**Hand-over note: FPV quadcopter for a rental fleet**

The customer rents small first-person-view quadcopters to clubs and company events. He wants a 2-inch model that experienced pilots can fly at its lightest, and that novices can fly with hands and walls kept from the blades. Each unit is crashed daily by strangers, so worn blades must be changed without taking a motor off. We expect 3,000 a year.

Targets:
- At most 140 mm square, blade protection included, and 65 mm high, battery lead aside; at most 40 g as experienced pilots fly it, without battery.
- 4 N of total thrust, and 5 minutes of mixed flying on the larger pack.
- 20 N pressed down on its top does no harm. 3 N against the blade protection must not reach a blade.
- It should survive a 1 m fall onto a hall floor.

It must work with what he owns:
- Two-cell packs, 7.4 V, with XT30 plugs: 420 mAh, 16.5 x 12.5 mm in section, and 750 mAh, 17.5 x 14.3 mm and up to 40 g.
- Analog 5.8 GHz goggles, with 25 to 450 mW of video power as local rules allow, and 2.4 GHz hand controllers.
- Micro-USB cables with a 10.6 x 8.5 mm plug body, used on the assembled aircraft.
- A 16 g action camera. Its fork takes a 7 mm wide lug with an M3 cross screw and needs 4 mm of free radius round the screw.

Flying is in dusty halls and outdoors on dry days. Units often wait on the start line, powered, in still air.

This is a middle-priced product: cost matters, but weight and repair come first.

Our shop does machining, sheet-metal work, plastics moulding, printing, electronics assembly and finishing. Regular suppliers cover castings, stampings, grinding, springs, cable sets and standard hardware.

**Design reasoning**

**1. Weights and loads first**

With the 40 g pack, the 16 g camera and 2 g in hand for a stouter frame, the 34 g aircraft weighs 92 g, or 0.90 N. Each rotor carries 0.23 N in a hover and 1 N at full thrust. Without the camera, and with the aircraft at 33.8 g, full thrust pulls the pack down with 0.04 x 4 / 0.0738 = 2.2 N. A 1 m fall brings 0.9 J. These set the motor, the battery holder and the frame.

**2. Open rotors, with guards that come off**

Fixed ducts would suit novices. Four rings of 56.5 mm diameter, 0.9 mm wall and 12 mm height in nylon weigh about 9 g, and experienced pilots would have to carry them too, which takes the aircraft over 40 g. So the rotors are open, and four guards, each round the outer side of its propeller, screw on under the motors for novices.

The motors stand on a 90 mm diagonal, 63.6 mm apart. At 80 mm the blade tips would pass 14.5 mm from the centre, inside the canopy and over the edge of the main board. At 90 mm they pass at 19.5 mm. That leaves about 2 mm between the blades' path and the canopy's front flanks, which keeps the aircraft small. Whether a knock pushes the soft canopy into the blades is to be tested; if so, its flanks must move in. The span is 115 mm over the blades and about 125 mm over the guards.

**3. A frame that holds its threads**

One flat plate carries everything: 5 mm arms, 2 mm perimeter bars and 1.5 mm cross spokes. I choose carbon laminate, 2 mm thick, with its nuts bonded in, because press nuts would split the plies. A plate of 7075-T6 aluminium, 1.7 mm thick with 3 mm arms, would take press nuts, but it would weigh 8.4 g against about 6.5 g, and a bad landing would leave a bent arm.

At 1 N, an arm taken alone sees 25 N mm on a section modulus of 5 x 2² / 6 = 3.33 mm³, or 7.5 MPa. At about 600 MPa it breaks, with 80 N at the motor. Until then it springs back, where the aluminium arm would yield at about 29 N. These figures hold only along the fibres, so the plate is cut from cross-ply sheet with the fibres along the arms; the bars and spokes, at 45 degrees to them, are weaker for it. The arms can't take a 1 m fall alone, so the frame still needs bumpers, and then drop tests. Horns reach 1.65 mm beyond each motor's bell and take a hard knock on the corner before the bell does.

**4. Torque at the propeller**

The propellers are stock two-blade 2015s, pressed straight on the motor shafts. A gear stage would add mass and one more thing to break.

- **Need:** 4.9 mN m at 1 N of thrust and about 50,000 rpm.
- **Motor:** a 1002 outrunner wound for 15,500 rpm/V gives 0.62 mN m per ampere, so 8 A gives 4.96 mN m. That leaves almost no margin at the top. A loaded hover needs 1.8 A, against 4 A rated.
- **Heat:** 8² x 0.1 ohm = 6.4 W in the copper, so full thrust is for a few seconds only.
- **Bearings:** two 1.5 x 4 x 2 mm ball bearings, 4 mm between centres. An E-clip under the lower one takes the thrust.
- **Propeller fit:** a 1.49 mm bore on the 1.5 mm shaft. It should go on with 30 N and slip at about 20 mN m, four times the need. With no guard fitted, blades change with the motor in place; a steel pin on a bench block, to be supplied with the fleet but not in the model yet, stands under the shaft's end and takes the push, which otherwise goes through the upper bearing.

The stator is six 0.35 mm laminations with nine teeth. Twelve magnets run 0.2 mm from it, in a steel ring under an aluminium bell.

**5. Two packs, one frame**

Each pack size has its own soft TPU holder. Its two T-heads pass the plate's keyholes and lie across them after a quarter turn. The larger holder is 13 mm high inside for a 14.3 mm pack, so its straps stretch and pull the pack up to the plate. A loose strap would fit both packs but would let them slide in a crash.

**6. Electronics that survive knocks and waiting**

The main board carries the flight controller, the receiver and four motor controllers with 12 A transistors. It stands on silicone grommets, turned 45 degrees so that its sides face the arms. The video board lies above it. It is still to be set to send 25 mW until the aircraft is armed, and to fall back to that when it runs hot, because units wait in still air.

Four M2 x 12 screws rise through the bonded nuts as posts and end 2.9 mm inside the canopy's feet.

**7. A soft canopy for camera, antenna and lug**

A rigid shell would crack or pass each knock to the camera. A moulded TPU canopy grips the camera, tilted 20 degrees up, and carries the 7 mm lug. The lug stands 12.25 mm ahead of centre, so 20 N on it puts about 20/4 + 20 x 12.25/36 = 12 N on the front post.

The video antenna slides in a mast. It normally stands 4.5 mm out and is pushed home to make room for a USB plug.

**8. Leads**

- Three 30 AWG wires per motor, twisted along the arm under cloth tape.
- Two 20 AWG battery leads to an XT30. Bursts reach 4 x 8 A x 2/3 = 21 A; the plug is rated 15 A, with 30 A peaks.
- Three camera wires, four video-board wires, and a coaxial cable to each antenna.
- The receiver's dipole is tied under the right-hand bar. It is protected there, but a conductor so close, metal or carbon, may cost range.

**Making, at 3,000 a year**

- Plate: routed from cross-ply sheet, turned 45 degrees so that the fibres follow the arms, underside up, with the countersinks in the same set-up.
- Motor bases and bells (12,000 each): turned, then milled and anodised. Flux rings: turned and blackened.
- Shafts: turned, hardened and ground.
- Laminations (72,000): stamped in a progressive die.
- Canopy and holders: moulded in TPU. Guards: polycarbonate. Antenna shells: ABS.
- Boards and antenna element: etched FR4.
- Bought: propellers, bearings, magnets, camera, dipole, connectors, grommets, nuts, screws and clips.

**Assembly**

1. Glue the terminal boards on the motor bases. Stack, coat and wind the stators and bond them on the bases, over the boards. Fit bearings, rotor, shim and clip.
2. Bond the nuts into the plate and screw each motor on from below with three M1.4 screws.
3. Twist in the holder and run the four long screws up as posts.
4. Set the main board on its grommets, solder the leads, tape the arms and tie on the dipole.
5. Add the video board, with a spacer ring on the rear post.
6. Fit camera and antenna in the canopy, set it on the posts, and drive the screws their last seven turns.
7. Test the motors, then press on the propellers, with the pin under each shaft.

For service, four screws release the canopy. A motor comes off with three screws, its arm's tape and three solder joints; for the front motors, the canopy and the video board come off first.

**Check against the brief**

| Target | Verdict |
|---|---|
| 140 mm square, guards on | Met: about 125 mm |
| 65 mm high | Met: 55 mm, about 56 mm with the large pack |
| 40 g without battery | Met with the guards off: 33.8 g intended, about 34 g estimated as drawn, which leaves 6 g for the bumpers |
| 4 N thrust | To be tested with the guards off; torque margin is about 1%, so with closed guards it will be missed. The customer must say whether novices need 4 N too; if so, the motors must be stronger |
| 5 minutes | To be tested; 5.55 Wh allows a 66 W mean, about four times the hover |
| 20 N on top | To be tested; the antenna stands about 5 mm above the lug and is pressed first, so its stem and mast must be worked out too |
| Hands and walls kept from the blades | Not met for hands: the guards cover the outer sides, but a thin finger fits between the cage's struts, and the inner sides are open. Guards and canopy together must close the blades to a finger on every side, above and below; the struts' spacing and the meeting of guard and canopy are to be worked out. This costs thrust, to be measured with the guards on. A flat wall touches the guards, 28.7 mm from the shaft, before the blades at 25.5 mm; hits at speed are to be tested |
| 3 N on a guard | Not shown, even with the guards in one piece: the estimate below names no point of load. Pressed down at its inner end, one 0.9 x 1.3 mm cage strut alone would bend 6 to 8 mm, with 1.5 mm free over the blades. How much its neighbours carry must be worked out, the struts made deeper if need be, and the guard tested. Nylon would hold 4.6 N when dry, but moist nylon keeps about a third of its stiffness, so 1.5 N. The guards are therefore polycarbonate, 2.3 GPa against 3.0 for dry nylon: 4.6 x 2.3/3.0 = 3.5 N. A separate cage stiffens the rail less, so 3 N is to be tested again on the closed guards |
| 1 m fall | Not met by the sum: of 0.9 J, one arm stores only about 91 mJ before it breaks, so this is the weakest point. A 3 x 1.7 mm aluminium arm would bend at 25 mJ. In laminate, at about 600 MPa and 55 GPa against 500 MPa and 71 GPa, that arm would break at 25 x (600/500)² x 71/55 = 46 mJ, hence the stouter arms: 46 x (5 x 2)/(3 x 1.7) = 91 mJ. The fall brings ten times that, so soft bumpers at the horns and under the arms, not in the model yet, must take most of it; they are to be sized, then drop-tested |
| Blades changed with motors on | Met with the guards off. A fitted guard's cage overlaps the blades by about 1 mm half-way along them, and its screws also hold the motor, so with guards on this is missed. The cage must come off without the rest of the guard, yet stay on in a crash; its catch is to be worked out |
| Both packs, XT30 | Plug met; each holder is 1.1 mm narrower and 1.3 to 1.7 mm lower inside than its pack, so the stretch is to be tested |
| Goggles and controllers | The dipole is for 2.4 GHz; video band, video power and range to be tested |
| USB on the assembled aircraft | To be tested: about 0.4 mm free at nominal sizes, only with the antenna pushed home, and the canopy that holds it is soft |
| Action camera | Met: 7 mm lug, 3.2 mm hole, 4 mm free radius |
| Waiting in still air | To be tested |
| Dust | To be tested; the motors are open and the bearings only shielded |
| Middle price | Not costed |

I have still to draw the bumpers, and the closed guards with their loose cages; the model below has open guards in one piece. Two things hold up release: the closed guards, because of fingers, and the bumpers and drop tests of the plate, because these aircraft crash daily.

design.py (build123d, millimetres) builds the pieces and their assembly, and ends with product, the parts list, where each made piece names the folder of its shop programs. Its other words: bodies: what moves as one, the first standing still; joins: how the copies of a body hold; joints: a tree, each at 0 in the pose drawn; holds_by: the pair that keeps a setting, or hand, or load; flexible: thin and springy; stops: copies that meet at the end of a range; cables: drawn only; order: each copy with the way it comes from, and how far; show: about six seconds of the product at work; comes_out: pulls right out; beside: lies by the product; in_place: wound, tied or threaded where it sits; carries: the load of its use; yearly: how many are made in a year; spec: the ratings, loads, sizes and flows of such a product; drives: what moves each axis; tools: tool points with their payload; balances: it walks, flies, swims or balances; tolerances: datums, sizes and fits that matter, by piece. Part 1 of 2:

FILE: design.py
import math

from build123d import *


# ---------------------------------------------------------------- layout
WHEELBASE = 90
MOTOR_XY = WHEELBASE / 2 / math.sqrt(2)
STACK_PITCH = 25.5  # whoop board pattern, turned 45 degrees
STACK_R = STACK_PITCH / math.sqrt(2)
STACK = [(0, -STACK_R), (STACK_R, 0), (-STACK_R, 0), (0, STACK_R)]
# name, heading of the arm, heading of the blades, hand (+1 anticlockwise from above: props out)
ROTORS = [("rear right", 135, 41, 1), ("front right", 225, 138, -1), ("front left", 315, 46, 1), ("rear left", 45, 123, -1)]

# ---------------------------------------------------------------- plate
PLATE_T = 2
ARM_W, BAR_W, SPOKE_W = 5, 2, 1.5
BAR_IN, BAR_OUT = MOTOR_XY - BAR_W / 2, MOTOR_XY + BAR_W / 2
CENTRE_HALF = 15
HORN_TIP, HORN_W = 8.4, 3.4
CLIP_RELIEF_D = 3.4
MOTOR_PCD, MOTOR_SCREW_D, MOTOR_SCREW_PITCH, MOTOR_SCREW_L = 6.6, 1.4, 0.3, 3.5  # three-screw foot of 08xx and 10xx motors
MOTOR_HOLE_D, MOTOR_HEAD_D, MOTOR_HEAD_H = 1.5, 2.5, 0.6
STACK_SCREW_D, STACK_SCREW_L, STACK_HEAD_D, STACK_HOLE_D, STACK_THREAD = 2, 12, 3.8, 2.2, 0.4  # ISO 7046 M2
STACK_SINK_D = 4
NUT_D, NUT_H, NUT_HOLE_D, NUT_SHANK_L, NUT_PLAY = 4.5, 0.8, 3, 0.6, 0.1  # M2 nut, bonded in so that no ply splits, which makes each screw a post that is fast in the plate
WINDOW_Y = 8.6
SLOT_AT, SLOT_L, SLOT_W = 11.6, 13, 2.3
KEY_X, KEY_SEAT_D, KEY_IN, KEY_OUT, KEY_W = 8.8, 4.6, 3.2, 14.2, 2.8  # keyholes of the battery holder
LIGHT_Y, LIGHT_D = 5.6, 3.4
CUTOUT_R = 1.05  # just over the radius of a 2 mm cutter

# ---------------------------------------------------------------- battery holders
HOLDER_WALL, HOLDER_L, STRAP_W, STRAP_BOW = 1, 11, 5, 0.5
HOLDER_750, HOLDER_420 = (18.4, 14), (17.4, 11.8)  # outside width and height; the straps stretch round packs of 17.5 x 14.3 and 16.5 x 12.5 and pull them up to the plate
NECK_T, NECK_W, SHOULDER_W, KEY_PLAY = 1.4, 4.2, 7, 0.1  # the neck is wider than the keyhole's slot
TEE_L, TEE_W, TEE_H = 9.6, 2.6, 2
PLATE_Z = HOLDER_750[1]
DECK_Z = PLATE_Z + PLATE_T

# ---------------------------------------------------------------- 1002 motor, heights above the plate
SHAFT_D, SHAFT_BOTTOM, SHAFT_TOP, SHAFT_CHAMFER = 1.5, -1.6, 12.5, 0.2
SLIP = 0.008  # ISO 492 lets a bearing's bore be this much under size; the journal slides through any of them
JOURNAL_D = SHAFT_D - SLIP
BELL_BORE, PRESS = 2, 0.01  # the seat in the bell is as large as the smallest reamer
SEAT_D = BELL_BORE + PRESS
GROOVE_D, GROOVE_W = 1.2, 0.5  # for DIN 6799 1.2; as wide as the narrowest blade
CLIP_T, CLIP_D = 0.3, 2.9
SHIM_T, SHIM_D, END_FLOAT = 0.2, 2.2, 0.05  # the lower shim is picked to leave this float
BEARING_D, BEARING_W, RACE_D, BALL_CIRCLE, BALL_D = 4, 2, 2.3, 2.7, 0.8  # 681XZZ
BEARING_SEAT = BEARING_D - PRESS
FLANGE_T, FLANGE_HUB_R, LOBE_R, TONGUE_L, TONGUE_W = 1.6, 2.9, 1.4, 4.8, 2
TUBE_D, TUBE_TOP, COLLAR_D, WEB_BORE, LEAD_IN = 4.76, 6.0, 5.1, 3.3, 0.1  # the tube carries the bell's spokes clear of the coils
STATOR_D, STATOR_BORE, STATOR_Z, TEETH = 10, 4.8, 2.9, 9
LAMINATION_T, LAMINATIONS = 0.35, 6
STATOR_H = LAMINATION_T * LAMINATIONS
TOOTH_W, YOKE_R, SHOE_R, SLOT_MOUTH = 0.9, 3.0, 4.5, 0.9
NOTCH_W, NOTCH_DEPTH = 0.6, 0.25  # takes the key of the stacking mandrel, which lines up the teeth
EPOXY, EPOXY_IN = 0.1, 2.6  # slot insulation
COIL_LAYS = [(3.15, 0.5), (3.55, 0.6), (3.95, 0.65)]  # radius where each lay of turns starts, and its depth
COIL_LAY_W, TAIL_D = 0.41, 0.3
TERMINAL_T, TERMINAL_W, TERMINAL_IN, TERMINAL_OUT, TERMINAL_PITCH = 0.4, 4.6, 2.6, 7.6, 1.3
TERMINAL_PAD_R = 5.7  # outside the stator, where the iron reaches the coils' tails
BELL_D, RING_BORE, RING_Z, RING_H = 13.5, 12.6, 2.4, 3.2
MAGNETS, MAGNET_ARC, MAGNET_H, AIR_GAP, GLUE = 12, 22, 2.3, 0.2, 0.02
SPIGOT_Z, COMB_H, RING_PRESS = 5.1, 0.8, 0.03  # the spigot ends in a comb that spaces the magnets
COMB_GAP = (RING_BORE - 2 * GLUE) * math.sin(math.radians(MAGNET_ARC / 2)) + 2 * GLUE
BELL_UNDER, BELL_TOP, BELL_RECESS_D, BELL_HUB_D = TUBE_TOP + SHIM_T, 7.7, 10.8, 4.6
BELL_CROWN = [(BELL_D / 2, 6.3), (6.35, 6.7), (BELL_HUB_D / 2, 7.3), (BELL_HUB_D / 2, BELL_TOP)]
SPOKES, BELL_SPOKE_W, WINDOW_IN, WINDOW_OUT, WINDOW_R = 5, 0.9, 2.6, 5.3, 0.8

# ---------------------------------------------------------------- propeller, the stock size 2015: 2 x 1.5 inch
PROP_PITCH, PROP_STEEPEST = 38.1, 28
HUB_D, HUB_H, HUB_WAIST = 6.5, 5, 2.8
PROP_BORE = SHAFT_D - PRESS  # gauged by its maker for a smooth, ground 1.5 mm shaft: 30 N to push on, 20 mN m before it slips, and too little strain to craze
HUB_WALL, HUB_BOSS_D, HUB_RIB, DRAFT = 0.8, 2.8, 0.6, 1
HUB_POCKET = 2.4
BLADE_ROOT_T, BLADE_TIP_T, EDGE_LAND = 1.1, 0.3, 0.15
CAMBER, TRAIL_LOWEST = 0.035, 0.6
AEROFOIL = [(0, 0), (0.05, 0.45), (0.16, 0.85), (0.35, 1), (0.6, 0.85), (0.82, 0.45), (1, 0)]  # share of the chord, share of the thickness
# radius, leading edge, trailing edge, height of the leading edge
BLADE = [(2.2, 2.0, -1.8, 3.8), (4.5, 3.6, -3.1, 4.3), (7, 4.3, -4.1, 4.5), (9.5, 4.8, -4.7, 4.6), (12, 5.0, -4.6, 4.6), (14.5, 4.9, -3.8, 4.6),
         (17, 4.6, -2.9, 4.5), (19.5, 4.2, -2.3, 4.4), (22, 3.6, -2.0, 4.4), (24, 2.9, -1.9, 4.3), (25.4, 1.7, -1.8, 4.2)]

# ---------------------------------------------------------------- board stack
GROMMET_D, GROMMET_NECK, GROMMET_LOW, GROMMET_HIGH = 4.5, 3, 2.8, 1.7  # as squeezed: 0.5 under its free length
MAIN_T, MAIN_HALF, NOTCH_FLOOR, NOTCH_MOUTH, GROMMET_GATE = 1, 15.4, 12.8, 4.5, 1.8
VTX_T, VTX_EAR, VTX_BACK = 0.8, 2.4, 0
VTX_RINGS, VTX_RING_D = [(s * x, y) for s in (1, -1) for x, y in ((11, -7), (13.8, -4.2))], 1.6  # spare plated holes
RING_D = 4.9
GROMMET_Z = DECK_Z + NUT_H
MAIN_Z = GROMMET_Z + GROMMET_LOW
VTX_Z = MAIN_Z + MAIN_T + GROMMET_HIGH
CANOPY_Z = VTX_Z + VTX_T
MAIN = Pos(0, 0, MAIN_Z) * Rot(0, 0, 45)
# solder pads and sockets, in each board's own coordinates, but USB_Y along the aircraft's y
PHASE_EDGE, PHASE_ALONG = 14.2, (5.4, 7.4, 9.4)
PHASE_PADS = {"rear right": [(-a, PHASE_EDGE) for a in PHASE_ALONG], "front right": [(-PHASE_EDGE, -a) for a in PHASE_ALONG],
              "front left": [(-a, -PHASE_EDGE) for a in PHASE_ALONG], "rear left": [(PHASE_EDGE, -a) for a in PHASE_ALONG]}
BATTERY_PADS = [(2.2, 11), (4.9, 13.3)]
MAIN_VIDEO_PADS = [(11.5, v) for v in (3.3, 2, 0.7, -0.6)]
MAIN_CAMERA_PADS = [(u, 7.9) for u in (0, 1.3, 2.6)]
MAIN_COAX, USB_Y = (-3.6, 6.4), 13.2
VTX_PADS = [(x, -1.2) for x in (4.2, 5.6, 7.0, 8.4)]
VTX_COAX = (-4.5, -2.6)
USB_W, USB_D, USB_H = 7.5, 2.5, 5.2  # micro-USB B, 6.9 x 1.85 inside; the standard's 10.6 x 8.5 plug body is free from 1.3 over its mouth, with the antenna pushed home
COAX_SOCKET_D, COAX_SOCKET_H, COAX_BASE = 2, 1.25, 0.35  # U.FL

# ---------------------------------------------------------------- canopy, heights above its feet
CANOPY_WALL = 1.3
# height, then the skin's plan from the nose round to the back, on one side
CANOPY_SKIN = [(0, -20.6, [(3.6, -19.3), (7.6, -15.2), (13, -9.8), (18.6, -4.0), (20.6, 1.5)]),
               (5, -20.7, [(4.4, -20.0), (8.8, -17.4), (14.6, -10.6), (18.4, -4.2), (19.4, 1.5)]),
               (10, -20.7, [(5.2, -20.5), (9.0, -18.8), (12.8, -11.8), (14.8, -5.6), (14.8, 0)]),
               (15, -18.9, [(4.8, -18.8), (7.9, -17.6), (9.6, -12.6), (10, -7.5), (10, -2.5)]),
               (21, -16.0, [(3.6, -15.9), (5.6, -15.2), (6.4, -12.0), (6.6, -8.0), (6.6, -4.0)])]
HOOD_BACK, HOOD_BACK_W, WING_END = -8.9, 9.3, (17.4, 1.9)
WING_RIDGE = [(HOOD_BACK_W, HOOD_BACK, 15.3), (18.3, 3.1, 6)]
RIDGE_WAY = Vector(WING_RIDGE[1]) - Vector(WING_RIDGE[0])
FOOT_R, FOOT_H, PILOT_D, PILOT_DEPTH = 3.2, 5.5, 1.6, 4.6
REAR_FOOT_H = 3.6  # under the body of a USB plug
SILL_H = 1.8
SIDE_WINDOW = [(-12.2, SILL_H, 1.4), (8.2, SILL_H, 0.9), (1.5, 7, 8), (-9, 10.2, 2.5), (-12.2, 7.4, 2)]
CAMERA_TILT, LENS_Y, LENS_Z, HOOD_TOP = 20, -21.6, 15.5, 6.6
CAMERA = Plane((0, LENS_Y, LENS_Z), x_dir=(1, 0, 0), z_dir=(0, -math.cos(math.radians(CAMERA_TILT)), math.sin(math.radians(CAMERA_TILT))))
LENS_D, LENS_L, BARREL_D, BARREL_END, CAMERA_W, CAMERA_L = 6, 2, 7, 6, 10, 10
SNOUT_D, SOCKET_D, SOCKET_END = 8.3, 10.4, 4.2
SOCKET_PLAY, BITE = 0.1, 0.1  # the soft canopy stretches by this much round the lens and the ribs of the antenna's stem
CHEEK_T, CHEEK_FROM, CHEEK_LOW, CHEEK_BARB, BARB_L = 1.2, 6.5, 1.5, 0.7, 1.3  # two cheeks keep the camera's board level and snap behind it
CAMERA_SOCKET, CAMERA_SOCKET_AT = (4.6, 3.3, 1.75), (-2.2, -2.8)  # JST SUR, three poles
CAMERA_PLUG, CAMERA_PLUG_IN, CAMERA_PITCH = (3.6, 3, 1.2), 2, 0.8
LUG_W, LUG_FRONT, LUG_BACK, LUG_TOP, LUG_HOLE = 7, -16.6, -7.9, 27.2, 3.2  # M3 action-camera mount; a fork, nut or washer has a radius of 4 free round the hole
LUG_EYE, SLIT_X = ((LUG_FRONT + LUG_BACK) / 2, LUG_TOP - 3.7), 6.5
SPINE_W, TAIL_W, TAIL_T = 8.4, 10.8, 2
SPINE, SPINE_T = [(HOOD_BACK - 1, 18.2), (-5.6, 18.8), (9.6, TAIL_T)], 3.2  # its thickness is measured level
MAST_LEAN, MAST_Y, MAST_Z, MAST_D, MAST_L = 52, -2.2, 18.3, 7.6, 4.2
MAST = Plane((0, MAST_Y, MAST_Z), x_dir=(1, 0, 0), z_dir=(0, math.sin(math.radians(MAST_LEAN)), math.cos(math.radians(MAST_LEAN))))
ANTENNA_OUT = 4.5  # the antenna stands this far out of the mast; a finger pushes it home, out of the USB plug's way

# ---------------------------------------------------------------- video antenna, heights above its underside
PUCK_D, PUCK_H, PUCK_R, PUCK_WALL, PUCK_DRAFT = 18, 8, 2.4, 1, 2
PUCK_SEAM, PUCK_SPIGOT_H = 1.2, 1.4
STEM_D, STEM_L, STEM_BORE = 3.7, ANTENNA_OUT + 4, 1.4
MAST_BORE = STEM_D + 2 * SOCKET_PLAY  # the U.FL plug passes through it
ELEMENT_D, ELEMENT_T = 15.6, 1.6

# ---------------------------------------------------------------- leads and small fittings
WIRE_D, TWIST_R, TWIST_PITCH = 0.7, 0.43, 7
TAPE_AT, TAPE_L, TAPE_T = 22.6, 4.6, 0.4
DIPOLE_X, DIPOLE_L, DIPOLE_D, SLEEVE_L, SLEEVE_D = -31.2, 48, 1.3, 16, 2.6
TIE_Y, TIE_W, TIE_T = -3.4, 1.8, 0.7
PLUG_W, PLUG_H, PLUG_L, PLUG_BAND, PLUG_PITCH, PLUG_SLEEVE_D, PLUG_SLEEVE_L = 10.2, 5.2, 10.4, 3, 5, 3, 8.5  # XT30, male
PLUG = Pos(-22.7, 48.5, PLUG_H / 2) * Rot(0, 0, 31)

# ---------------------------------------------------------------- guard
GUARD_R, GUARD_WALL, GUARD_TOP, GUARD_RAIL_H, GUARD_STEP = 27.8, 0.9, 20, 5.2, 36
GUARD_FOOT_R, GUARD_FOOT_T, GUARD_SPOKE_W, GUARD_CAGE_R, GUARD_CAGE_T, GUARD_GUSSET, GUARD_BEAD = 7, 2.8, 2.6, 13.6, 1.3, 3, 1.2
GUARD_POCKET_D, GUARD_FLOOR = 9.6, 1.2  # the screws' heads lie in the foot
GUARD_SPOKE_T, GUARD_RIB_W, GUARD_RIB_TOP, GUARD_DRAFT = 1.1, 1.1, 0.7, 0.6  # a rib as deep as the foot runs under each spoke and up the rail
GUARD_SCREW_L = 5  # three for each guard, through foot and plate
# the inner face of a spoke: radius, height, bend
GUARD_BOWL = [(0, GUARD_FOOT_T, 0), (9, GUARD_FOOT_T, 8), (20, 4.4, 8), (25.4, 7, 6), (GUARD_R, 10.4, 3.6), (GUARD_R, GUARD_TOP, 0)]

LOW = (Align.CENTER, Align.CENTER, Align.MIN)
HIGH = (Align.CENTER, Align.CENTER, Align.MAX)


def polar(r, angle):
    return r * math.cos(math.radians(angle)), r * math.sin(math.radians(angle))


def turned(corners, angle):
    c, s = polar(1, angle)
    return [(x * c - y * s, x * s + y * c, *rest) for x, y, *rest in corners]


def rounded(corners):
    """The face inside corners (x, y, radius)."""
    edges, ends = [], []
    for before, (x, y, *r), after in zip([corners[-1], *corners], corners, [*corners[1:], corners[0]]):
        at = Vector(x, y)
        a, b = (Vector(*before[:2]) - at).normalized(), (Vector(*after[:2]) - at).normalized()
        half, r = math.radians(a.get_angle(b)) / 2, r[0] if r else 0
        ends.append((at + a * (r / math.tan(half)), at + b * (r / math.tan(half))))
        if r:
            edges.append(Edge.make_three_point_arc(ends[-1][0], at + (a + b).normalized() * (r / math.sin(half) - r), ends[-1][1]))
    edges += [Edge.make_line(p[1], q[0]) for p, q in zip(ends, [*ends[1:], ends[0]]) if (p[1] - q[0]).length > 1e-6]
    face = Face(Wire(edges))
    return face if face.normal_at().Z > 0 else -face


def spun(profile):
    """Revolves corners (r, z, radius) about Z."""
    with BuildPart(mode=Mode.PRIVATE) as part:
        with BuildSketch(Plane.XZ) as section:
            add(rounded(profile))
        revolve(section.sketch, axis=Axis.Z)
    return part.part


def ring(bore, outside, height):
    with BuildPart() as part:
        with BuildSketch():
            Circle(outside / 2)
            Circle(bore / 2, mode=Mode.SUBTRACT)
        extrude(amount=height)
    return part.part


def crush_ribs(crest, root, length, count):
    """V-ribs along +Z between two radii; they run out toward their far end, which enters first."""
    def vee(r, z):
        return Wire.make_polygon([(root, root - r, z), (r, 0, z), (root, r - root, z)])

    rib = Solid.make_loft([vee(crest, 0), vee(crest, length - 0.5), vee(root + (crest - root) / 4, length)], ruled=True)
    return [Rot(0, 0, 45 + k * 360 / count) * rib for k in range(count)]


# ================================================================ plate
def plate_outline():
    tip, side = MOTOR_XY + HORN_TIP / math.sqrt(2), HORN_W / 2 / math.sqrt(2)
    half = [(25.6, BAR_OUT, 2), (28.2, 35.1, 2), (31.4, 34.3, 1.5), (tip - side, tip + side, 1.6)]
    corner = half + [(y, x, r) for x, y, r in reversed(half)]
    return [p for k in range(4) for p in turned(corner, -90 * k)]


def plate_windows():
    """Eight windows between arms, spokes and bars; the front bar has a broad root."""
    arm, spoke, windows = ARM_W / math.sqrt(2), SPOKE_W / 2, []
    for angle in (0, 90, 180, 270):
        root = (8.4, BAR_IN, 3) if angle == 180 else (3.4, BAR_IN, 1.5)
        half = [(spoke, 21.8, 1.2), (3.1, 20.2, 2.5), (5.2, CENTRE_HALF, 4), (CENTRE_HALF - arm, CENTRE_HALF, 4), (BAR_IN - arm, BAR_IN, 1.2), root, (spoke, 27.3, 2.5)]
        windows += [turned(half, angle), turned([(-x, y, r) for x, y, r in reversed(half)], angle)]
    return windows


def plate_cutouts():
    arm, r = ARM_W / math.sqrt(2), CUTOUT_R
    fork = [(3.3, BAR_OUT - 0.7, r), (-3.3, BAR_OUT - 0.7, r), (0, 28.4, r)]
    middle = [(0, arm, r), (WINDOW_Y - arm, WINDOW_Y, r), (arm - WINDOW_Y, WINDOW_Y, r)]
    slot = [(x * SLOT_L / 2, SLOT_AT + y * SLOT_W / 2, r) for x, y in ((1, -1), (1, 1), (-1, 1), (-1, -1))]
    key = [(KEY_IN, -KEY_W / 2, r), (KEY_OUT, -KEY_W / 2, r), (KEY_OUT, KEY_W / 2, r), (KEY_IN, KEY_W / 2, r)]
    return [turned(fork, a) for a in (0, 90, 270)] + [turned(shape, a) for a in (0, 180) for shape in (middle, slot, key)]


KEY_SEATS = [(s * KEY_X, 0) for s in (1, -1)]
LIGHT_HOLES = [(s * SLOT_AT, t * LIGHT_Y) for s in (1, -1) for t in (1, -1)]
MOTOR_CENTRES = [polar(WHEELBASE / 2, arm) for _, arm, _, _ in ROTORS]
MOTOR_HOLES = [(x + polar(MOTOR_PCD / 2, arm + a)[0], y + polar(MOTOR_PCD / 2, arm + a)[1]) for (x, y), (_, arm, _, _) in zip(MOTOR_CENTRES, ROTORS) for a in (0, 120, 240)]


def make_plate():
    with BuildPart() as part:
        with BuildSketch():
            add(rounded(plate_outline()))
            for corners in plate_windows() + plate_cutouts():
                add(rounded(corners), mode=Mode.SUBTRACT)
            with Locations(*MOTOR_CENTRES):
                Circle(CLIP_RELIEF_D / 2, mode=Mode.SUBTRACT)
            with Locations(*MOTOR_HOLES):
                Circle(MOTOR_HOLE_D / 2, mode=Mode.SUBTRACT)
            with Locations(*KEY_SEATS):
                Circle(KEY_SEAT_D / 2, mode=Mode.SUBTRACT)
            with Locations(*LIGHT_HOLES):
                Circle(LIGHT_D / 2, mode=Mode.SUBTRACT)
        extrude(amount=PLATE_T)
        with Locations(*[Pos(x, y) * Rot(180, 0, 0) for x, y in STACK]):
            CounterSinkHole(NUT_HOLE_D / 2, STACK_SINK_D / 2, counter_sink_angle=90)
    return part.part


def make_holder(width, height):
    half, w, lip = width / 2, HOLDER_WALL, 2.2
    inner, outer, deck = KEY_X - NECK_T / 2, KEY_X + NECK_T / 2, height + PLATE_T + KEY_PLAY
    with BuildPart() as part:
        with BuildSketch(Plane.XZ):
            add(rounded([(-half, 0, 0.8), (half, 0, 0.8), (half, lip), (half - w, lip), (half - w, w, 0.4), (w - half, w, 0.4), (w - half, lip), (-half, lip)]))
        extrude(amount=HOLDER_L / 2, both=True)
        with BuildSketch(Plane.XZ):
            with BuildLine():
                ThreePointArc((half, lip), (half + STRAP_BOW, height / 2), (outer, height - w))
                Line((outer, height - w), (outer - w, height - w))
                ThreePointArc((outer - w, height - w), (half - w + STRAP_BOW, height / 2), (half - w, lip))
                Line((half - w, lip), (half, lip))
            make_face()
            mirror(about=Plane.YZ)
        extrude(amount=STRAP_W / 2, both=True)
        # Each strap ends in a shoulder, a neck and a T-head. Twisted a quarter turn, the head passes its keyhole; let go, it lies across it
        with BuildSketch(Plane.XZ):
            add(rounded([(outer - w, height - w), (outer, height - w), (outer, height), (inner, height), (inner, height - w / 2)]))
            mirror(about=Plane.YZ)
        extrude(amount=SHOULDER_W / 2, both=True)
        with Locations(*[(x, y, height) for x, y in KEY_SEATS]):
            Box(NECK_T, NECK_W, deck - height, align=LOW)
        with BuildSketch(Plane.XZ):
            with Locations(*[(x, deck + TEE_H / 2) for x, _ in KEY_SEATS]):
                RectangleRounded(TEE_W, TEE_H, 0.4)
        extrude(amount=TEE_L / 2, both=True)
    return part.part


def make_holder_750():
    return make_holder(*HOLDER_750)


def make_holder_420():
    return make_holder(*HOLDER_420)


# ================================================================ motor
def base_flange():
    """Three screw lobes, and a tongue toward the arm for the terminal board."""
    lobe = [(MOTOR_PCD / 2 + LOBE_R, y, 1.25) for y in (-1.3, 1.3)]
    tongue = [(2.6, -TONGUE_W / 2, 0.8), (TONGUE_L, -TONGUE_W / 2, 0.5), (TONGUE_L, TONGUE_W / 2, 0.5), (2.6, TONGUE_W / 2, 0.8)]
    waist = [(FLANGE_HUB_R, 0, 3)]
    return lobe + turned(waist, 60) + turned(lobe, 120) + turned(tongue, 180) + turned(lobe, 240) + turned(waist, 300)


def make_motor_base():
    seat, web, tube, c = BEARING_SEAT / 2, WEB_BORE / 2, TUBE_D / 2, LEAD_IN
    with BuildPart() as part:
        extrude(rounded(base_flange()), FLANGE_T)
        add(spun([(0, FLANGE_T), (COLLAR_D / 2, FLANGE_T), (COLLAR_D / 2, STATOR_Z), (tube, STATOR_Z), (tube, TUBE_TOP - c), (tube - c, TUBE_TOP), (0, TUBE_TOP)]))
        add(spun([(0, 0), (seat + c, 0), (seat, c), (seat, BEARING_W), (web, BEARING_W), (web, TUBE_TOP - BEARING_W), (seat, TUBE_TOP - BEARING_W),
                  (seat, TUBE_TOP - c), (seat + c, TUBE_TOP), (0, TUBE_TOP)]), mode=Mode.SUBTRACT)
        with PolarLocations(MOTOR_PCD / 2, 3):
            Cylinder(MOTOR_SCREW_D / 2, FLANGE_T, align=LOW, mode=Mode.SUBTRACT)
    return part.part


def stator_slot():
    """The slot between two teeth that lie to either side of +X, out through the rim."""
    half = 180 / TEETH
    root, shoe = turned([(YOKE_R, -TOOTH_W / 2, 0.2), (SHOE_R, -TOOTH_W / 2, 0.2)], half)
    side = [root, shoe, (SHOE_R + 0.05, SLOT_MOUTH / 2, 0.15), (STATOR_D / 2 + 0.4, SLOT_MOUTH / 2, 0.2)]
    return [(x, -y, r) for x, y, r in side] + side[::-1]


SLOT_ANGLES = [(k + 0.5) * 360 / TEETH for k in range(TEETH)]


def stator_plan():
    with BuildSketch(mode=Mode.PRIVATE) as plan:
        Circle(STATOR_D / 2)
        Circle(STATOR_BORE / 2, mode=Mode.SUBTRACT)
        for angle in SLOT_ANGLES:
            add(rounded(turned(stator_slot(), angle)), mode=Mode.SUBTRACT)
    return plan.sketch


def stator_notch():
    floor = STATOR_BORE / 2 + NOTCH_DEPTH
    return [(floor - 2 * NOTCH_W, -NOTCH_W / 2, 0.2), (floor, -NOTCH_W / 2, 0.2), (floor, NOTCH_W / 2, 0.2), (floor - 2 * NOTCH_W, NOTCH_W / 2, 0.2)]


def make_lamination():
    with BuildPart() as part:
        with BuildSketch():
            add(stator_plan())
            add(rounded(stator_notch()), mode=Mode.SUBTRACT)
        extrude(amount=LAMINATION_T)
    return part.part


def make_insulation():
    """Epoxy over the slots and both ends of the stack, rounded over the teeth's edges; bore and pole faces stay bare."""
    with BuildPart() as part:
        with BuildSketch(Plane.XY.offset(-EPOXY)):
            Circle(STATOR_D / 2 - EPOXY)
            Circle(EPOXY_IN, mode=Mode.SUBTRACT)
            for angle in SLOT_ANGLES:
                add(offset(rounded(turned(stator_slot(), angle)), -EPOXY, mode=Mode.PRIVATE), mode=Mode.SUBTRACT)
        extrude(amount=STATOR_H + 2 * EPOXY)
        fillet([e for e in part.edges() if abs(e.center().Z - STATOR_H / 2) > STATOR_H / 2 and EPOXY_IN + EPOXY < math.hypot(*tuple(e @ 0.5)[:2]) < STATOR_D / 2 - 1.1 * EPOXY], 0.9 * EPOXY)
        extrude(stator_plan(), STATOR_H, mode=Mode.SUBTRACT)
    return part.part


def make_winding():
    """Nine coils in three phases, their crossovers, and three tails out to the terminal board's pads."""
    middle, under = STATOR_Z + STATOR_H / 2, STATOR_Z - EPOXY - COIL_LAYS[0][1]
    wide, high = TOOTH_W + 2 * EPOXY, STATOR_H + 2 * EPOXY
    with BuildPart() as coil:
        for start, depth in COIL_LAYS:
            with BuildSketch(Plane.YZ.offset(start)):
                with Locations((0, middle)):
                    RectangleRounded(wide + 2 * depth, high + 2 * depth, depth + 0.2)
                    RectangleRounded(wide, high, 0.9 * EPOXY, mode=Mode.SUBTRACT)
            extrude(amount=COIL_LAY_W)
    with BuildPart() as part:
        with PolarLocations(0, TEETH):
            add(coil.part)
        with Locations((0, 0, under - 0.1)):
            add(ring(6.5, 8.3, 0.25))
        with BuildSketch(Plane.YZ.offset(-TERMINAL_PAD_R - TAIL_D)):
            with Locations(*[(k * TERMINAL_PITCH, FLANGE_T + TERMINAL_T + TAIL_D / 2) for k in (-1, 0, 1)]):
                RectangleRounded(1.5 * TAIL_D, TAIL_D, 0.1)
        extrude(amount=TERMINAL_PAD_R + TAIL_D - 3.5)
    return part.part


def terminal_outline():
    return [(-TERMINAL_IN, -TERMINAL_W / 2, 0.5), (-TERMINAL_IN, TERMINAL_W / 2, 0.5), (-TERMINAL_OUT, TERMINAL_W / 2, 0.5), (-TERMINAL_OUT, -TERMINAL_W / 2, 0.5)]


def make_terminal_board():
    with BuildPart() as part:
        extrude(rounded(terminal_outline()), TERMINAL_T)
    return part.part


def bell_window():
    with BuildSketch(mode=Mode.PRIVATE) as window:
        Circle(WINDOW_OUT)
        Circle(WINDOW_IN, mode=Mode.SUBTRACT)
        apex = BELL_SPOKE_W / 2 / math.sin(math.pi / SPOKES)
        x, y = polar(BELL_D, 180 / SPOKES)
        add(rounded([(apex, 0), (apex + x, -y), (apex + x, y)]), mode=Mode.INTERSECT)
        fillet([v for v in window.vertices() if abs(v.Y) > 0.1], WINDOW_R)
    return window.sketch


def make_bell():
    spigot, ring_top, comb = (RING_BORE + RING_PRESS) / 2, RING_Z + RING_H, SPIGOT_Z - COMB_H
    with BuildPart() as part:
        add(spun([(BELL_BORE / 2, BELL_UNDER), (BELL_RECESS_D / 2, BELL_UNDER), (BELL_RECESS_D / 2, comb), (spigot - LEAD_IN, comb), (spigot, comb + LEAD_IN), (spigot, ring_top),
                  (BELL_D / 2, ring_top), *BELL_CROWN, (BELL_BORE / 2, BELL_TOP)]))
        with BuildSketch(Plane.XY.offset(SPIGOT_Z)):
            with PolarLocations(0, SPOKES):
                add(bell_window())
        extrude(amount=BELL_TOP - SPIGOT_Z, mode=Mode.SUBTRACT)
        with BuildSketch(Plane.XY.offset(SPIGOT_Z)):
            with PolarLocations(spigot, MAGNETS, start_angle=MAGNET_ARC / 2):
                Rectangle(COMB_GAP, COMB_GAP)
        extrude(amount=-COMB_H, mode=Mode.SUBTRACT)
    return part.part


def make_flux_ring():
    with BuildPart() as part:
        add(ring(RING_BORE, BELL_D, RING_H))
        chamfer(part.edges().filter_by(GeomType.CIRCLE).group_by(SortBy.RADIUS)[0], LEAD_IN)
    return part.part


def make_magnet():
    inner, outer = STATOR_D / 2 + AIR_GAP, RING_BORE / 2 - GLUE
    with BuildPart() as part:
        with BuildSketch(Plane.XZ):
            with Locations(((inner + outer) / 2, MAGNET_H / 2)):
                Rectangle(outer - inner, MAGNET_H)
        revolve(axis=Axis.Z, revolution_arc=MAGNET_ARC)
    return part.part


GROOVE_Z = -END_FLOAT - SHIM_T - CLIP_T


SEAT = [(JOURNAL_D / 2, BELL_UNDER), (SEAT_D / 2, BELL_UNDER), (SEAT_D / 2, BELL_TOP - 2 * LEAD_IN), (SEAT_D / 2 - LEAD_IN, BELL_TOP - LEAD_IN), (SHAFT_D / 2, BELL_TOP - LEAD_IN)]


def make_shaft():
    r, j, g, c = SHAFT_D / 2, JOURNAL_D / 2, GROOVE_D / 2, SHAFT_CHAMFER
    with BuildPart() as part:
        add(spun([(0, SHAFT_BOTTOM), (r - c, SHAFT_BOTTOM), (j, SHAFT_BOTTOM + c), (j, GROOVE_Z), (g, GROOVE_Z), (g, GROOVE_Z + GROOVE_W), (j, GROOVE_Z + GROOVE_W),
                  *SEAT, (r, SHAFT_TOP - c), (r - c, SHAFT_TOP), (0, SHAFT_TOP)]))
    return part.part


def make_bearing_outer():
    shield, race, out = RACE_D / 2 + 0.05, 1.7, BEARING_D / 2
    with BuildPart() as part:
        add(spun([(shield, 0.1), (race, 0.1), (race, 0), (out, 0), (out, BEARING_W), (race, BEARING_W), (race, BEARING_W - 0.1), (shield, BEARING_W - 0.1)]))
        with Locations((0, 0, BEARING_W / 2)):
            Torus(BALL_CIRCLE / 2, BALL_D / 2)  # the row of balls
    return part.part


def make_bearing_inner():
    with BuildPart() as part:
        add(ring(SHAFT_D, RACE_D, BEARING_W))
        with Locations((0, 0, BEARING_W / 2)):
            Torus(BALL_CIRCLE / 2, BALL_D / 2 + 0.01, mode=Mode.SUBTRACT)
    return part.part


def make_shim():
    return ring(SHAFT_D + 0.05, SHIM_D, SHIM_T)


def make_clip():
    with BuildPart() as part:
        with BuildSketch():
            Circle(CLIP_D / 2)
            Circle(GROOVE_D / 2, mode=Mode.SUBTRACT)
            add(rounded([(0, -0.5), (0.6, -0.5), (CLIP_D / 2, -0.9), (CLIP_D / 2, 0.9), (0.6, 0.5), (0, 0.5)]), mode=Mode.SUBTRACT)
        extrude(amount=CLIP_T)
    return part.part


def cross_recess(span, depth):
    with BuildPart(mode=Mode.PRIVATE) as part:
        with BuildSketch():
            Rectangle(span, span / 4)
            Rectangle(span / 4, span)
        extrude(amount=-depth)
        Cone(span / 6, span * 0.55, depth, align=HIGH, mode=Mode.INTERSECT)
    return part.part


def wafer_screw(length):
    r, head, high = MOTOR_SCREW_D / 2, MOTOR_HEAD_D / 2, MOTOR_HEAD_H
    with BuildPart() as part:
        add(spun([(0, -length), (r - 0.15, -length), (r, 0.15 - length), (r, 0), (head, 0), (head, high, 0.3), (0, high)]))
        with Locations((0, 0, high)):
            add(cross_recess(1.5, 0.6), mode=Mode.SUBTRACT)
    return part.part


def make_motor_screw():
    return wafer_screw(MOTOR_SCREW_L)


def make_guard_screw():
    return wafer_screw(GUARD_SCREW_L)


def make_stack_screw():
    r, head, rim = STACK_SCREW_D / 2, STACK_HEAD_D / 2, (STACK_SINK_D - STACK_HEAD_D) / 2
    with BuildPart() as part:
        add(spun([(0, -STACK_SCREW_L), (r - 0.25, -STACK_SCREW_L), (r, 0.25 - STACK_SCREW_L), (r, r - head - rim), (head, -rim), (head, 0), (0, 0)]))
        add(cross_recess(2, 1), mode=Mode.SUBTRACT)
    return part.part


def make_bonded_nut():
    """Its flange lies on the plate, at z = 0."""
    bore, shank = STACK_SCREW_D / 2, (NUT_HOLE_D - NUT_PLAY) / 2
    with BuildPart() as part:
        add(spun([(bore, -NUT_SHANK_L), (shank - LEAD_IN, -NUT_SHANK_L), (shank, LEAD_IN - NUT_SHANK_L), (shank, 0), (NUT_D / 2, 0), (NUT_D / 2, NUT_H, 0.2), (bore, NUT_H)]))
    return part.part


# ================================================================ propeller
def camber_line(row, hand):
    """Points (x, y, z, half thickness) from the leading to the trailing edge."""
    r, lead, trail, top = row
    lie = math.atan(PROP_PITCH / (2 * math.pi * r)) - 2 * CAMBER  # the pitch is that of the line of no lift
    chord, slope = lead - trail, math.tan(min(lie, math.radians(PROP_STEEPEST)))
    out = (r - BLADE[0][0]) / (BLADE[-1][0] - BLADE[0][0])
    drop, thick = min(chord * slope, top - TRAIL_LOWEST), (BLADE_ROOT_T + (BLADE_TIP_T - BLADE_ROOT_T) * out) * math.hypot(1, slope)
    return [(r, hand * (lead - chord * f), top - drop * f + 4 * CAMBER * chord * f * (1 - f), (EDGE_LAND + (thick - EDGE_LAND) * k) / 2) for f, k in AEROFOIL]


def make_propeller(hand):
    lean, r = math.tan(math.radians(DRAFT)), HUB_D / 2
    sections = []
    for row in BLADE:
        line = camber_line(row, hand)
        back, face = [(x, y, z + t) for x, y, z, t in line], [(x, y, z - t) for x, y, z, t in reversed(line)]
        sections.append(Face(Wire([Edge.make_spline(back), Edge.make_line(back[-1], face[0]), Edge.make_spline(face), Edge.make_line(face[-1], back[0])])))
    with BuildPart() as blade:
        loft(sections)
    with BuildPart() as part:
        add(spun([(0, 0), (r - HUB_WAIST * lean, 0), (r, HUB_WAIST), (r - (HUB_H - HUB_WAIST) * lean, HUB_H), (0, HUB_H)]))
        with PolarLocations(0, 2):
            add(blade.part)
        with BuildSketch(Plane.XY.offset(HUB_H)):
            Circle(r - HUB_WALL)
            Circle(HUB_BOSS_D / 2, mode=Mode.SUBTRACT)
            Rectangle(HUB_D, HUB_RIB, rotation=45, mode=Mode.SUBTRACT)
            Rectangle(HUB_D, HUB_RIB, rotation=-45, mode=Mode.SUBTRACT)
        extrude(amount=-HUB_POCKET, taper=DRAFT, mode=Mode.SUBTRACT)
        add(spun([(0, 0), (PROP_BORE / 2 + 0.3, 0), (PROP_BORE / 2, 0.3), (PROP_BORE / 2, HUB_H), (0, HUB_H)]), mode=Mode.SUBTRACT)
    return part.part


def make_propeller_ccw():
    return make_propeller(1)


def make_propeller_cw():
    return make_propeller(-1)


# ================================================================ boards
def main_outline():
    """Notched sides for the wires; each corner has an open eye that a grommet is pushed into."""
    floor = NOTCH_MOUTH - (MAIN_HALF - NOTCH_FLOOR)
    side = [(MAIN_HALF, -MAIN_HALF, MAIN_HALF - STACK_PITCH / 2), (MAIN_HALF, -NOTCH_MOUTH, 1), (NOTCH_FLOOR, -floor, 1), (NOTCH_FLOOR, floor, 1), (MAIN_HALF, NOTCH_MOUTH, 1)]
    with BuildSketch(mode=Mode.PRIVATE) as outline:
        add(rounded([p for k in range(4) for p in turned(side, 90 * k)]))
        with PolarLocations(STACK_R, 4, start_angle=45):
            Circle(GROMMET_NECK / 2, mode=Mode.SUBTRACT)
            Rectangle(GROMMET_D, GROMMET_GATE, align=(Align.MIN, Align.CENTER), mode=Mode.SUBTRACT)
    return outline.sketch


def make_main_board():
    with BuildPart() as part:
        extrude(main_outline(), MAIN_T)
    return part.part


def vtx_outline():
    reach = STACK_R + VTX_EAR * math.sqrt(2)
    side = [(reach + VTX_EAR, VTX_EAR, VTX_EAR), (STACK_R - 1.6, VTX_EAR, 1), (STACK_R - 3.6, VTX_BACK, 1)]
    return rounded([(0, -reach, VTX_EAR), *side, *[(-x, y, r) for x, y, r in reversed(side)]])


def make_video_board():
    with BuildPart() as part:
        with BuildSketch():
            add(vtx_outline())
            with Locations(*STACK[:3]):
                Circle(STACK_HOLE_D / 2, mode=Mode.SUBTRACT)
            with Locations(*VTX_RINGS):
                Circle(VTX_RING_D / 2, mode=Mode.SUBTRACT)
        extrude(amount=VTX_T)
    return part.part


def make_grommet():
    bore, neck, r, groove = STACK_SCREW_D / 2, GROMMET_NECK / 2, GROMMET_D / 2, GROMMET_LOW + MAIN_T
    with BuildPart() as part:
        add(spun([(bore, 0), (r, 0, 0.5), (r, GROMMET_LOW, 0.3), (neck, GROMMET_LOW), (neck, groove), (r, groove, 0.3), (r, groove + GROMMET_HIGH, 0.5), (bore, groove + GROMMET_HIGH)]))
    return part.part


def make_spacer_ring():
    return ring(STACK_SCREW_D, RING_D, VTX_T)


def make_usb_socket():
    def shell(w, d):
        return rounded([(-w / 2, d / 2, 0.3), (-w / 2, -d / 10, 0.3), (d / 3 - w / 2, -d / 2, 0.3), (w / 2 - d / 3, -d / 2, 0.3), (w / 2, -d / 10, 0.3), (w / 2, d / 2, 0.3)])

    with BuildPart() as part:
        extrude(shell(USB_W, USB_D), USB_H)
        with BuildSketch(Plane.XY.offset(USB_H)):
            add(shell(6.9, 1.85))
        extrude(amount=-3.6, mode=Mode.SUBTRACT)
        with Locations((0, 0.3, 0)):
            Box(5, 0.6, USB_H - 0.8, align=LOW)
    return part.part


def make_coax_socket():
    with BuildPart() as part:
        Box(2.6, 2.6, COAX_BASE, align=LOW)
        Cylinder(COAX_SOCKET_D / 2, COAX_SOCKET_H, align=LOW)
    return part.part


def make_coax_plug():
    with BuildPart() as part:
        Cylinder(1.4, 1.7, align=LOW)
        with Locations((1.7, 0, 0.4)):
            Box(2.6, 1.6, 1.3, align=LOW)
        Cylinder(COAX_SOCKET_D / 2, COAX_SOCKET_H - COAX_BASE, align=LOW, mode=Mode.SUBTRACT)
    return part.part


# ================================================================ canopy and camera
def canopy_skin(inset, below):
    """The pyramid, lofted through its plans; with an inset, the room inside it."""
    plans = []
    for z, nose, side in CANOPY_SKIN:
        line = [Vector(-x, y) for x, y in reversed(side)] + [Vector(0, nose)] + [Vector(x, y) for x, y in side]
        ways = [(line[min(k + 1, len(line) - 1)] - line[max(k - 1, 0)]).normalized() for k in range(len(line))]
        line = [p + Vector(-w.Y * 1.2, w.X) * inset + Vector(0, 0, z or -below) for p, w in zip(line, ways)]
        back = [Vector(p.X, 6 + inset, p.Z) for p in (line[-1], line[0])]
        plans.append(Wire([Edge.make_spline(line, parameters=list(range(len(line)))), *Wire.make_polygon([line[-1], *back, line[0]], close=False).edges()]))
    return Solid.make_loft(plans)


def side_window(s):
    plane = Plane((s * 13, -10.5, 0), x_dir=(0.66, s * 0.75, 0), z_dir=(s * 0.75, -0.66, 0))
    return extrude(plane * rounded([(s * u, v, r) for u, v, r in SIDE_WINDOW]), 4.5, both=True, mode=Mode.PRIVATE)


def open_back():
    """The back is open between the two wings."""
    x, y = WING_END
    return [(-HOOD_BACK_W, HOOD_BACK, 2), (HOOD_BACK_W, HOOD_BACK, 2), (x, y), (40, y), (40, 40), (-40, 40), (-40, y), (-x, y)]


def spine_underside():
    (y1, z1), (y2, z2) = SPINE[1:]
    return [(y2 - SPINE_T + (z - z2) * (y1 - y2) / (z1 - z2), z, 2) for z in (0, z1 - SPINE_T)]


ROOF = Plane(CAMERA.origin + CAMERA.y_dir * HOOD_TOP, x_dir=(1, 0, 0), z_dir=CAMERA.y_dir)


def make_canopy():
    with BuildPart() as room:
        add(canopy_skin(CANOPY_WALL, 0.5))
        split(bisect_by=ROOF.offset(-CANOPY_WALL), keep=Keep.BOTTOM)
        # The sills under the side windows are upright inside, so that they end in no thin toe
        floor = section(room.part, Plane.XY.offset(-0.2), mode=Mode.PRIVATE)
        with BuildSketch(Plane.XY.offset(-1)):
            Rectangle(2 * STACK_R, 2 * STACK_R, align=(Align.CENTER, Align.MAX))
            add(floor, mode=Mode.SUBTRACT)
        extrude(amount=SILL_H + 1, mode=Mode.SUBTRACT)
    with BuildPart() as lug:
        with BuildSketch(Plane.YZ):
            add(rounded([(LUG_FRONT, 19.2), (LUG_FRONT, LUG_TOP, 3.4), (LUG_BACK, LUG_TOP - 1, 2.4), (LUG_BACK, 17), (-11, 17.9)]))
        extrude(amount=LUG_W / 2, both=True)
        fillet([e for e in lug.edges() if abs(e.center().X) > 1 and e.center().Z > 20], 0.6)
        with Locations(Pos(0, *LUG_EYE) * Rot(0, 90, 0)):
            Cylinder(LUG_HOLE / 2, LUG_W, mode=Mode.SUBTRACT)
    with BuildPart() as part:
        add(canopy_skin(0, 0))
        split(bisect_by=ROOF, keep=Keep.BOTTOM)
        fillet([e for e in part.faces().sort_by_distance(ROOF.origin + Vector(0, 12, -4))[0].edges() if e.geom_type != GeomType.LINE], 1)
        add(room.part, mode=Mode.SUBTRACT)
        with BuildSketch():
            add(rounded(open_back()))
        extrude(amount=LUG_TOP, mode=Mode.SUBTRACT)
        # The sharp ridge along each wing is blunted
        for s in (1, -1):
            with BuildSketch(Plane((s * WING_RIDGE[0][0], *WING_RIDGE[0][1:]), x_dir=(s * 0.8, -0.6, 0), z_dir=(s * RIDGE_WAY.X, RIDGE_WAY.Y, RIDGE_WAY.Z))):
                Rectangle(3, 3, align=(Align.CENTER, Align.MIN if s < 0 else Align.MAX))
            extrude(amount=RIDGE_WAY.length, mode=Mode.SUBTRACT)
        add([side_window(s) for s in (1, -1)], mode=Mode.SUBTRACT)
        # Spine down to the tail, which passes round the USB socket
        with BuildSketch(Plane.YZ):
            (y0, z0), (y1, z1), (y2, z2) = SPINE
            add(rounded([(y0, z0), (y1, z1, 4), (y2, z2, 3), (y2 + 1.5, z2), (y2 + 1.5, 0), *spine_underside(), (y0, z0 - 1.5)]))
        extrude(amount=SPINE_W / 2, both=True)
        with BuildSketch():
            side = [(SPINE_W / 2, 9.4), (TAIL_W / 2, 10.6, 2), (TAIL_W / 2, 15.8, 3), (2.2, STACK_R + 2.2)]
            add(rounded(side + [(-x, *rest) for x, *rest in reversed(side)]))
        extrude(amount=TAIL_T)
        with Locations(*STACK[1:3]):
            add(spun([(0, 0), (FOOT_R, 0), (FOOT_R, FOOT_H, 1.6), (0, FOOT_H)]))
        with Locations(STACK[3]):
            add(spun([(0, 0), (FOOT_R, 0), (FOOT_R, REAR_FOOT_H, 1.4), (0, REAR_FOOT_H)]))
        with Locations(STACK[0]):
            add(spun([(0, 0), (FOOT_R - 0.3, 0), (FOOT_R - 0.3, FOOT_H, 0.6), (0, FOOT_H)]))
        add(lug.part)
        # A slot over the front foot, and a slit to each side of the lens
        with BuildSketch(Plane.XZ.offset(-LENS_Y - 2.6)):
            with Locations((0, FOOT_H + 1.1)):
                RectangleRounded(5.6, 1.6, 0.5)
        extrude(amount=3, mode=Mode.SUBTRACT)
        with BuildSketch(CAMERA.offset(-2)):
            with GridLocations(2 * SLIT_X, 0, 2, 1):
                SlotOverall(3.6, 0.9, rotation=90)
        extrude(amount=-4.2, mode=Mode.SUBTRACT)
        # The snout is round above and has a square chin
        with BuildSketch(CAMERA.offset(-0.6)):
            RectangleRounded(SNOUT_D - 0.1, SNOUT_D / 2, 0.7, align=(Align.CENTER, Align.MAX))
        extrude(amount=-2.9)
        with Locations(CAMERA):
            add(spun([(0, -0.3), (SNOUT_D / 2, -0.3, 0.5), (SNOUT_D / 2, -1.6, 1), (SOCKET_D / 2, -3), (SOCKET_D / 2, -SOCKET_END), (0, -SOCKET_END)]))
            front, bore, mouth = LENS_D / 2 - BITE, BARREL_D / 2 - BITE, BARREL_D / 2 + 0.4
            add(spun([(0, 0), (front, 0), (front, -LENS_L), (bore, -LENS_L), (bore, 0.5 - SOCKET_END), (mouth, -SOCKET_END), (mouth, -BARREL_END), (0, -BARREL_END)]), mode=Mode.SUBTRACT)
        with BuildSketch(Plane(CAMERA.origin + CAMERA.y_dir * CHEEK_LOW, x_dir=(1, 0, 0), z_dir=CAMERA.y_dir)):
            x, back = CAMERA_W / 2, CAMERA_L + SOCKET_PLAY
            cheek = [(x, CHEEK_FROM), (x + CHEEK_T, CHEEK_FROM), (x + CHEEK_T, back + BARB_L), (x + 0.3, back + BARB_L), (x - CHEEK_BARB, back + 0.3), (x - CHEEK_BARB, back), (x, back)]
            add([rounded([(s * u, v) for u, v in cheek]) for s in (1, -1)])
        extrude(amount=HOOD_TOP - CHEEK_LOW - CANOPY_WALL * 0.7)
        with Locations(MAST):
            add(spun([(0, 0), (MAST_D / 2 - 0.5, 0, 0.4), (MAST_D / 2, -MAST_L), (0, -MAST_L)]))
            add(spun([(0, 0), (MAST_BORE / 2 + 0.3, 0), (MAST_BORE / 2, -0.4), (MAST_BORE / 2, -MAST_L - 2.9), (0, -MAST_L - 2.9)]), mode=Mode.SUBTRACT)
        with BuildSketch():
            with Locations((0, USB_Y)):
                RectangleRounded(USB_W + 0.8, USB_D + 0.8, 0.8)
        extrude(amount=FOOT_H, mode=Mode.SUBTRACT)
        with Locations(*STACK):
            add(spun([(0, 0), (PILOT_D / 2 + 0.3, 0), (PILOT_D / 2, 0.3), (PILOT_D / 2, PILOT_DEPTH), (0, PILOT_DEPTH)]), mode=Mode.SUBTRACT)  # the stack screws form their thread here
    return part.part


CAMERA_PLUG_AT = Pos(CAMERA_SOCKET_AT[0], CAMERA_SOCKET_AT[1] - CAMERA_SOCKET[1] / 2 + CAMERA_PLUG_IN, -CAMERA_L - CAMERA_SOCKET[2] / 2)

def make_camera():
    """Looks along +Z from the rim of its lens."""
    with BuildPart() as part:
        add(spun([(0, -0.3), (LENS_D / 2 - 0.5, -0.3), (LENS_D / 2 - 0.5, 0), (LENS_D / 2, 0, 0.2), (LENS_D / 2, -LENS_L), (BARREL_D / 2, -LENS_L), (BARREL_D / 2, -BARREL_END), (0, -BARREL_END)]))
        with BuildSketch(Plane.XY.offset(-BARREL_END)):
            RectangleRounded(CAMERA_W - 2, CAMERA_W - 2, 1.5)
        extrude(amount=BARREL_END - CAMERA_L + 1)
        with BuildSketch(Plane.XY.offset(1 - CAMERA_L)):
            RectangleRounded(CAMERA_W, CAMERA_W, 1)
        extrude(amount=-1)
        with Locations((*CAMERA_SOCKET_AT, -CAMERA_L)):
            Box(*CAMERA_SOCKET, align=HIGH)
        with Locations(CAMERA_PLUG_AT):
            add(camera_plug(CAMERA_PLUG[2] - 2 * PRESS), mode=Mode.SUBTRACT)
    return part.part


def camera_plug(thickness):
    """Its nose, at the origin, faces +Y; a rib on one side keys it."""
    with BuildPart(mode=Mode.PRIVATE) as part:
        Box(*CAMERA_PLUG[:2], thickness, align=(Align.CENTER, Align.MAX, Align.CENTER))
        with Locations((CAMERA_PLUG[0] / 2, 0, 0)):
            Box(0.25, CAMERA_PLUG[1], thickness / 2, align=(Align.MIN, Align.MAX, Align.MIN))
    return part.part


def make_camera_plug():
    return camera_plug(CAMERA_PLUG[2])


def make_lens():
    r = LENS_D / 2 - 0.5
    with BuildPart() as part:
        with BuildSketch(Plane.XZ):
            with BuildLine():
                Polyline((0, 0.4), (0, -0.3), (r, -0.3), (r, -0.1))
                TangentArc((0, 0.4), (r, -0.1), tangent=(1, 0))
            make_face()
        revolve(axis=Axis.Z)
    return part.part


# ================================================================ antennas
def make_antenna_cap():
    r, inner, lean = PUCK_D / 2, PUCK_D / 2 - PUCK_WALL, math.tan(math.radians(PUCK_DRAFT)) * (PUCK_H - PUCK_SEAM)
    with BuildPart() as part:
        add(spun([(inner, PUCK_SEAM), (r, PUCK_SEAM), (r - lean, PUCK_H, PUCK_R), (0, PUCK_H), (0, PUCK_H - PUCK_WALL), (inner - lean, PUCK_H - PUCK_WALL, PUCK_R - PUCK_WALL)]))
    return part.part


def make_antenna_base():
    r, spigot, top = PUCK_D / 2, PUCK_D / 2 - PUCK_WALL - 0.05, PUCK_SEAM + PUCK_SPIGOT_H
    with BuildPart() as part:
        add(spun([(STEM_BORE / 2, -STEM_L), (STEM_D / 2 - 0.4, -STEM_L), (STEM_D / 2 - 0.09, 0.4 - STEM_L), (STEM_D / 2, 0, 0.2), (r, 0, 0.7), (r, PUCK_SEAM), (spigot, PUCK_SEAM),
                  (spigot - 0.06, top), (spigot - PUCK_WALL, top), (spigot - PUCK_WALL - 0.06, PUCK_SEAM, 0.4), (STEM_BORE / 2 + 0.1, PUCK_SEAM)]))
        with Locations(Rot(180, 0, 0)):
            add(crush_ribs(MAST_BORE / 2 + BITE, STEM_D / 2 - 0.2, STEM_L - 0.4, 3))
    return part.part


def make_antenna_element():
    with BuildPart() as part:
        Cylinder(ELEMENT_D / 2, ELEMENT_T, align=LOW)
    return part.part


def make_dipole():
    with BuildPart() as part:
        with Locations(Rot(90, 0, 0)):
            add(spun([(0, -DIPOLE_L / 2), (DIPOLE_D / 2, -DIPOLE_L / 2, 0.4), (DIPOLE_D / 2, -SLEEVE_L / 2 - 0.6), (SLEEVE_D / 2, -SLEEVE_L / 2), (SLEEVE_D / 2, SLEEVE_L / 2),
                      (DIPOLE_D / 2, SLEEVE_L / 2 + 0.6), (DIPOLE_D / 2, DIPOLE_L / 2, 0.4), (0, DIPOLE_L / 2)]))
        with Locations(Pos(0, 0.8, 0) * Rot(0, 90, 0)):
            Cylinder(SLEEVE_D / 2 - 0.2, 5.5, align=LOW)
    return part.part


def make_cable_tie():
    """Round the side bar and the dipole's sleeve; its origin lies under the plate, on the dipole's line."""
    left, right, r = -BAR_OUT - DIPOLE_X, SLEEVE_D / 2, SLEEVE_D / 2
    inside = [(left, PLATE_T), (left, -2 * r, r), (right, -2 * r, r), (right, PLATE_T)]
    outside = [(left - TIE_T, PLATE_T + TIE_T, TIE_T), (left - TIE_T, -2 * r - TIE_T, r + TIE_T), (right + TIE_T, -2 * r - TIE_T, r + TIE_T), (right + TIE_T, PLATE_T + TIE_T)]
    with BuildPart() as part:
        with BuildSketch(Plane.XZ):
            add(rounded(outside))
            add(rounded(inside), mode=Mode.SUBTRACT)
        extrude(amount=TIE_W / 2, both=True)
        with BuildSketch(Plane.XY.offset(0.2)):
            with Locations((right + 2.6, 0)):
                RectangleRounded(4, 3.2, 0.4)
                Rectangle(1, TIE_W + 0.2, mode=Mode.SUBTRACT)
        extrude(amount=3)
    return part.part


def make_tape():
    """Round the arm and its three wires; its origin lies on top of the arm."""
    w, high, t = ARM_W / 2, 2 * (TWIST_R + WIRE_D / 2) + 0.35, TAPE_T
    with BuildPart() as part:
        with BuildSketch(Plane.YZ):
            add(rounded([(-w - t, -PLATE_T - t, t), (w + t, -PLATE_T - t, t), (w + t, high + t, 1.2 + t), (-w - t, high + t, 1.2 + t)]))
            add(rounded([(-w, -PLATE_T), (w, -PLATE_T), (w, high, 1.2), (-w, high, 1.2)]), mode=Mode.SUBTRACT)
        extrude(amount=TAPE_L / 2, both=True)
    return part.part


def make_spare_tape():
    with BuildPart() as part:
        Box(26, TAPE_L, TAPE_T, align=LOW)
    return part.part


def make_battery_plug():
    """Its mouth faces +Y; the solder cups stand out behind."""
    def shroud(w, h):
        return rounded([(-w / 2, -h / 2, 0.3), (w / 2, -h / 2, h * 0.4), (w / 2, h / 2, h * 0.4), (-w / 2, h / 2, 0.3)])

    with BuildPart() as part:
        with BuildSketch(Plane.XZ):
            add(shroud(PLUG_W - 0.3, PLUG_H - 0.3))
        extrude(amount=-PLUG_L)
        # A grip band with a sunk panel on each face, and a recess round the cups
        with BuildSketch(Plane.XZ):
            add(shroud(PLUG_W, PLUG_H))
        extrude(amount=-PLUG_BAND)
        with Locations(*[(-0.6, PLUG_BAND / 2, s * PLUG_H / 2) for s in (1, -1)]):
            Box(PLUG_W / 2, PLUG_BAND - 1.2, 0.4, mode=Mode.SUBTRACT)
        with BuildSketch(Plane.XZ):
            add(shroud(PLUG_W - 1.2, PLUG_H - 1.2))
        extrude(amount=-1.5, mode=Mode.SUBTRACT)
        with BuildSketch(Plane.XZ.offset(-PLUG_L)):
            add(shroud(PLUG_W - 1.3, PLUG_H - 1.3))
        extrude(amount=6.5, mode=Mode.SUBTRACT)
        with BuildSketch(Plane.XZ.offset(3)):
            with GridLocations(PLUG_PITCH, 0, 2, 1):
                Circle(1)
        extrude(amount=-PLUG_L - 2)
    return part.part


def make_sleeve():
    with BuildPart() as part:
        add(spun([(1, 0), (PLUG_SLEEVE_D / 2 + 0.2, 0), (PLUG_SLEEVE_D / 2 + 0.2, 3), (PLUG_SLEEVE_D / 2 - 0.2, 4.5), (PLUG_SLEEVE_D / 2 - 0.2, PLUG_SLEEVE_L), (1, PLUG_SLEEVE_L)]))
    return part.part


# ================================================================ guard
GUARD_SIDES = [k * GUARD_STEP for k in (-2, -1, 0, 1, 2)]
GUARD_SPOKES = GUARD_SIDES[::2]
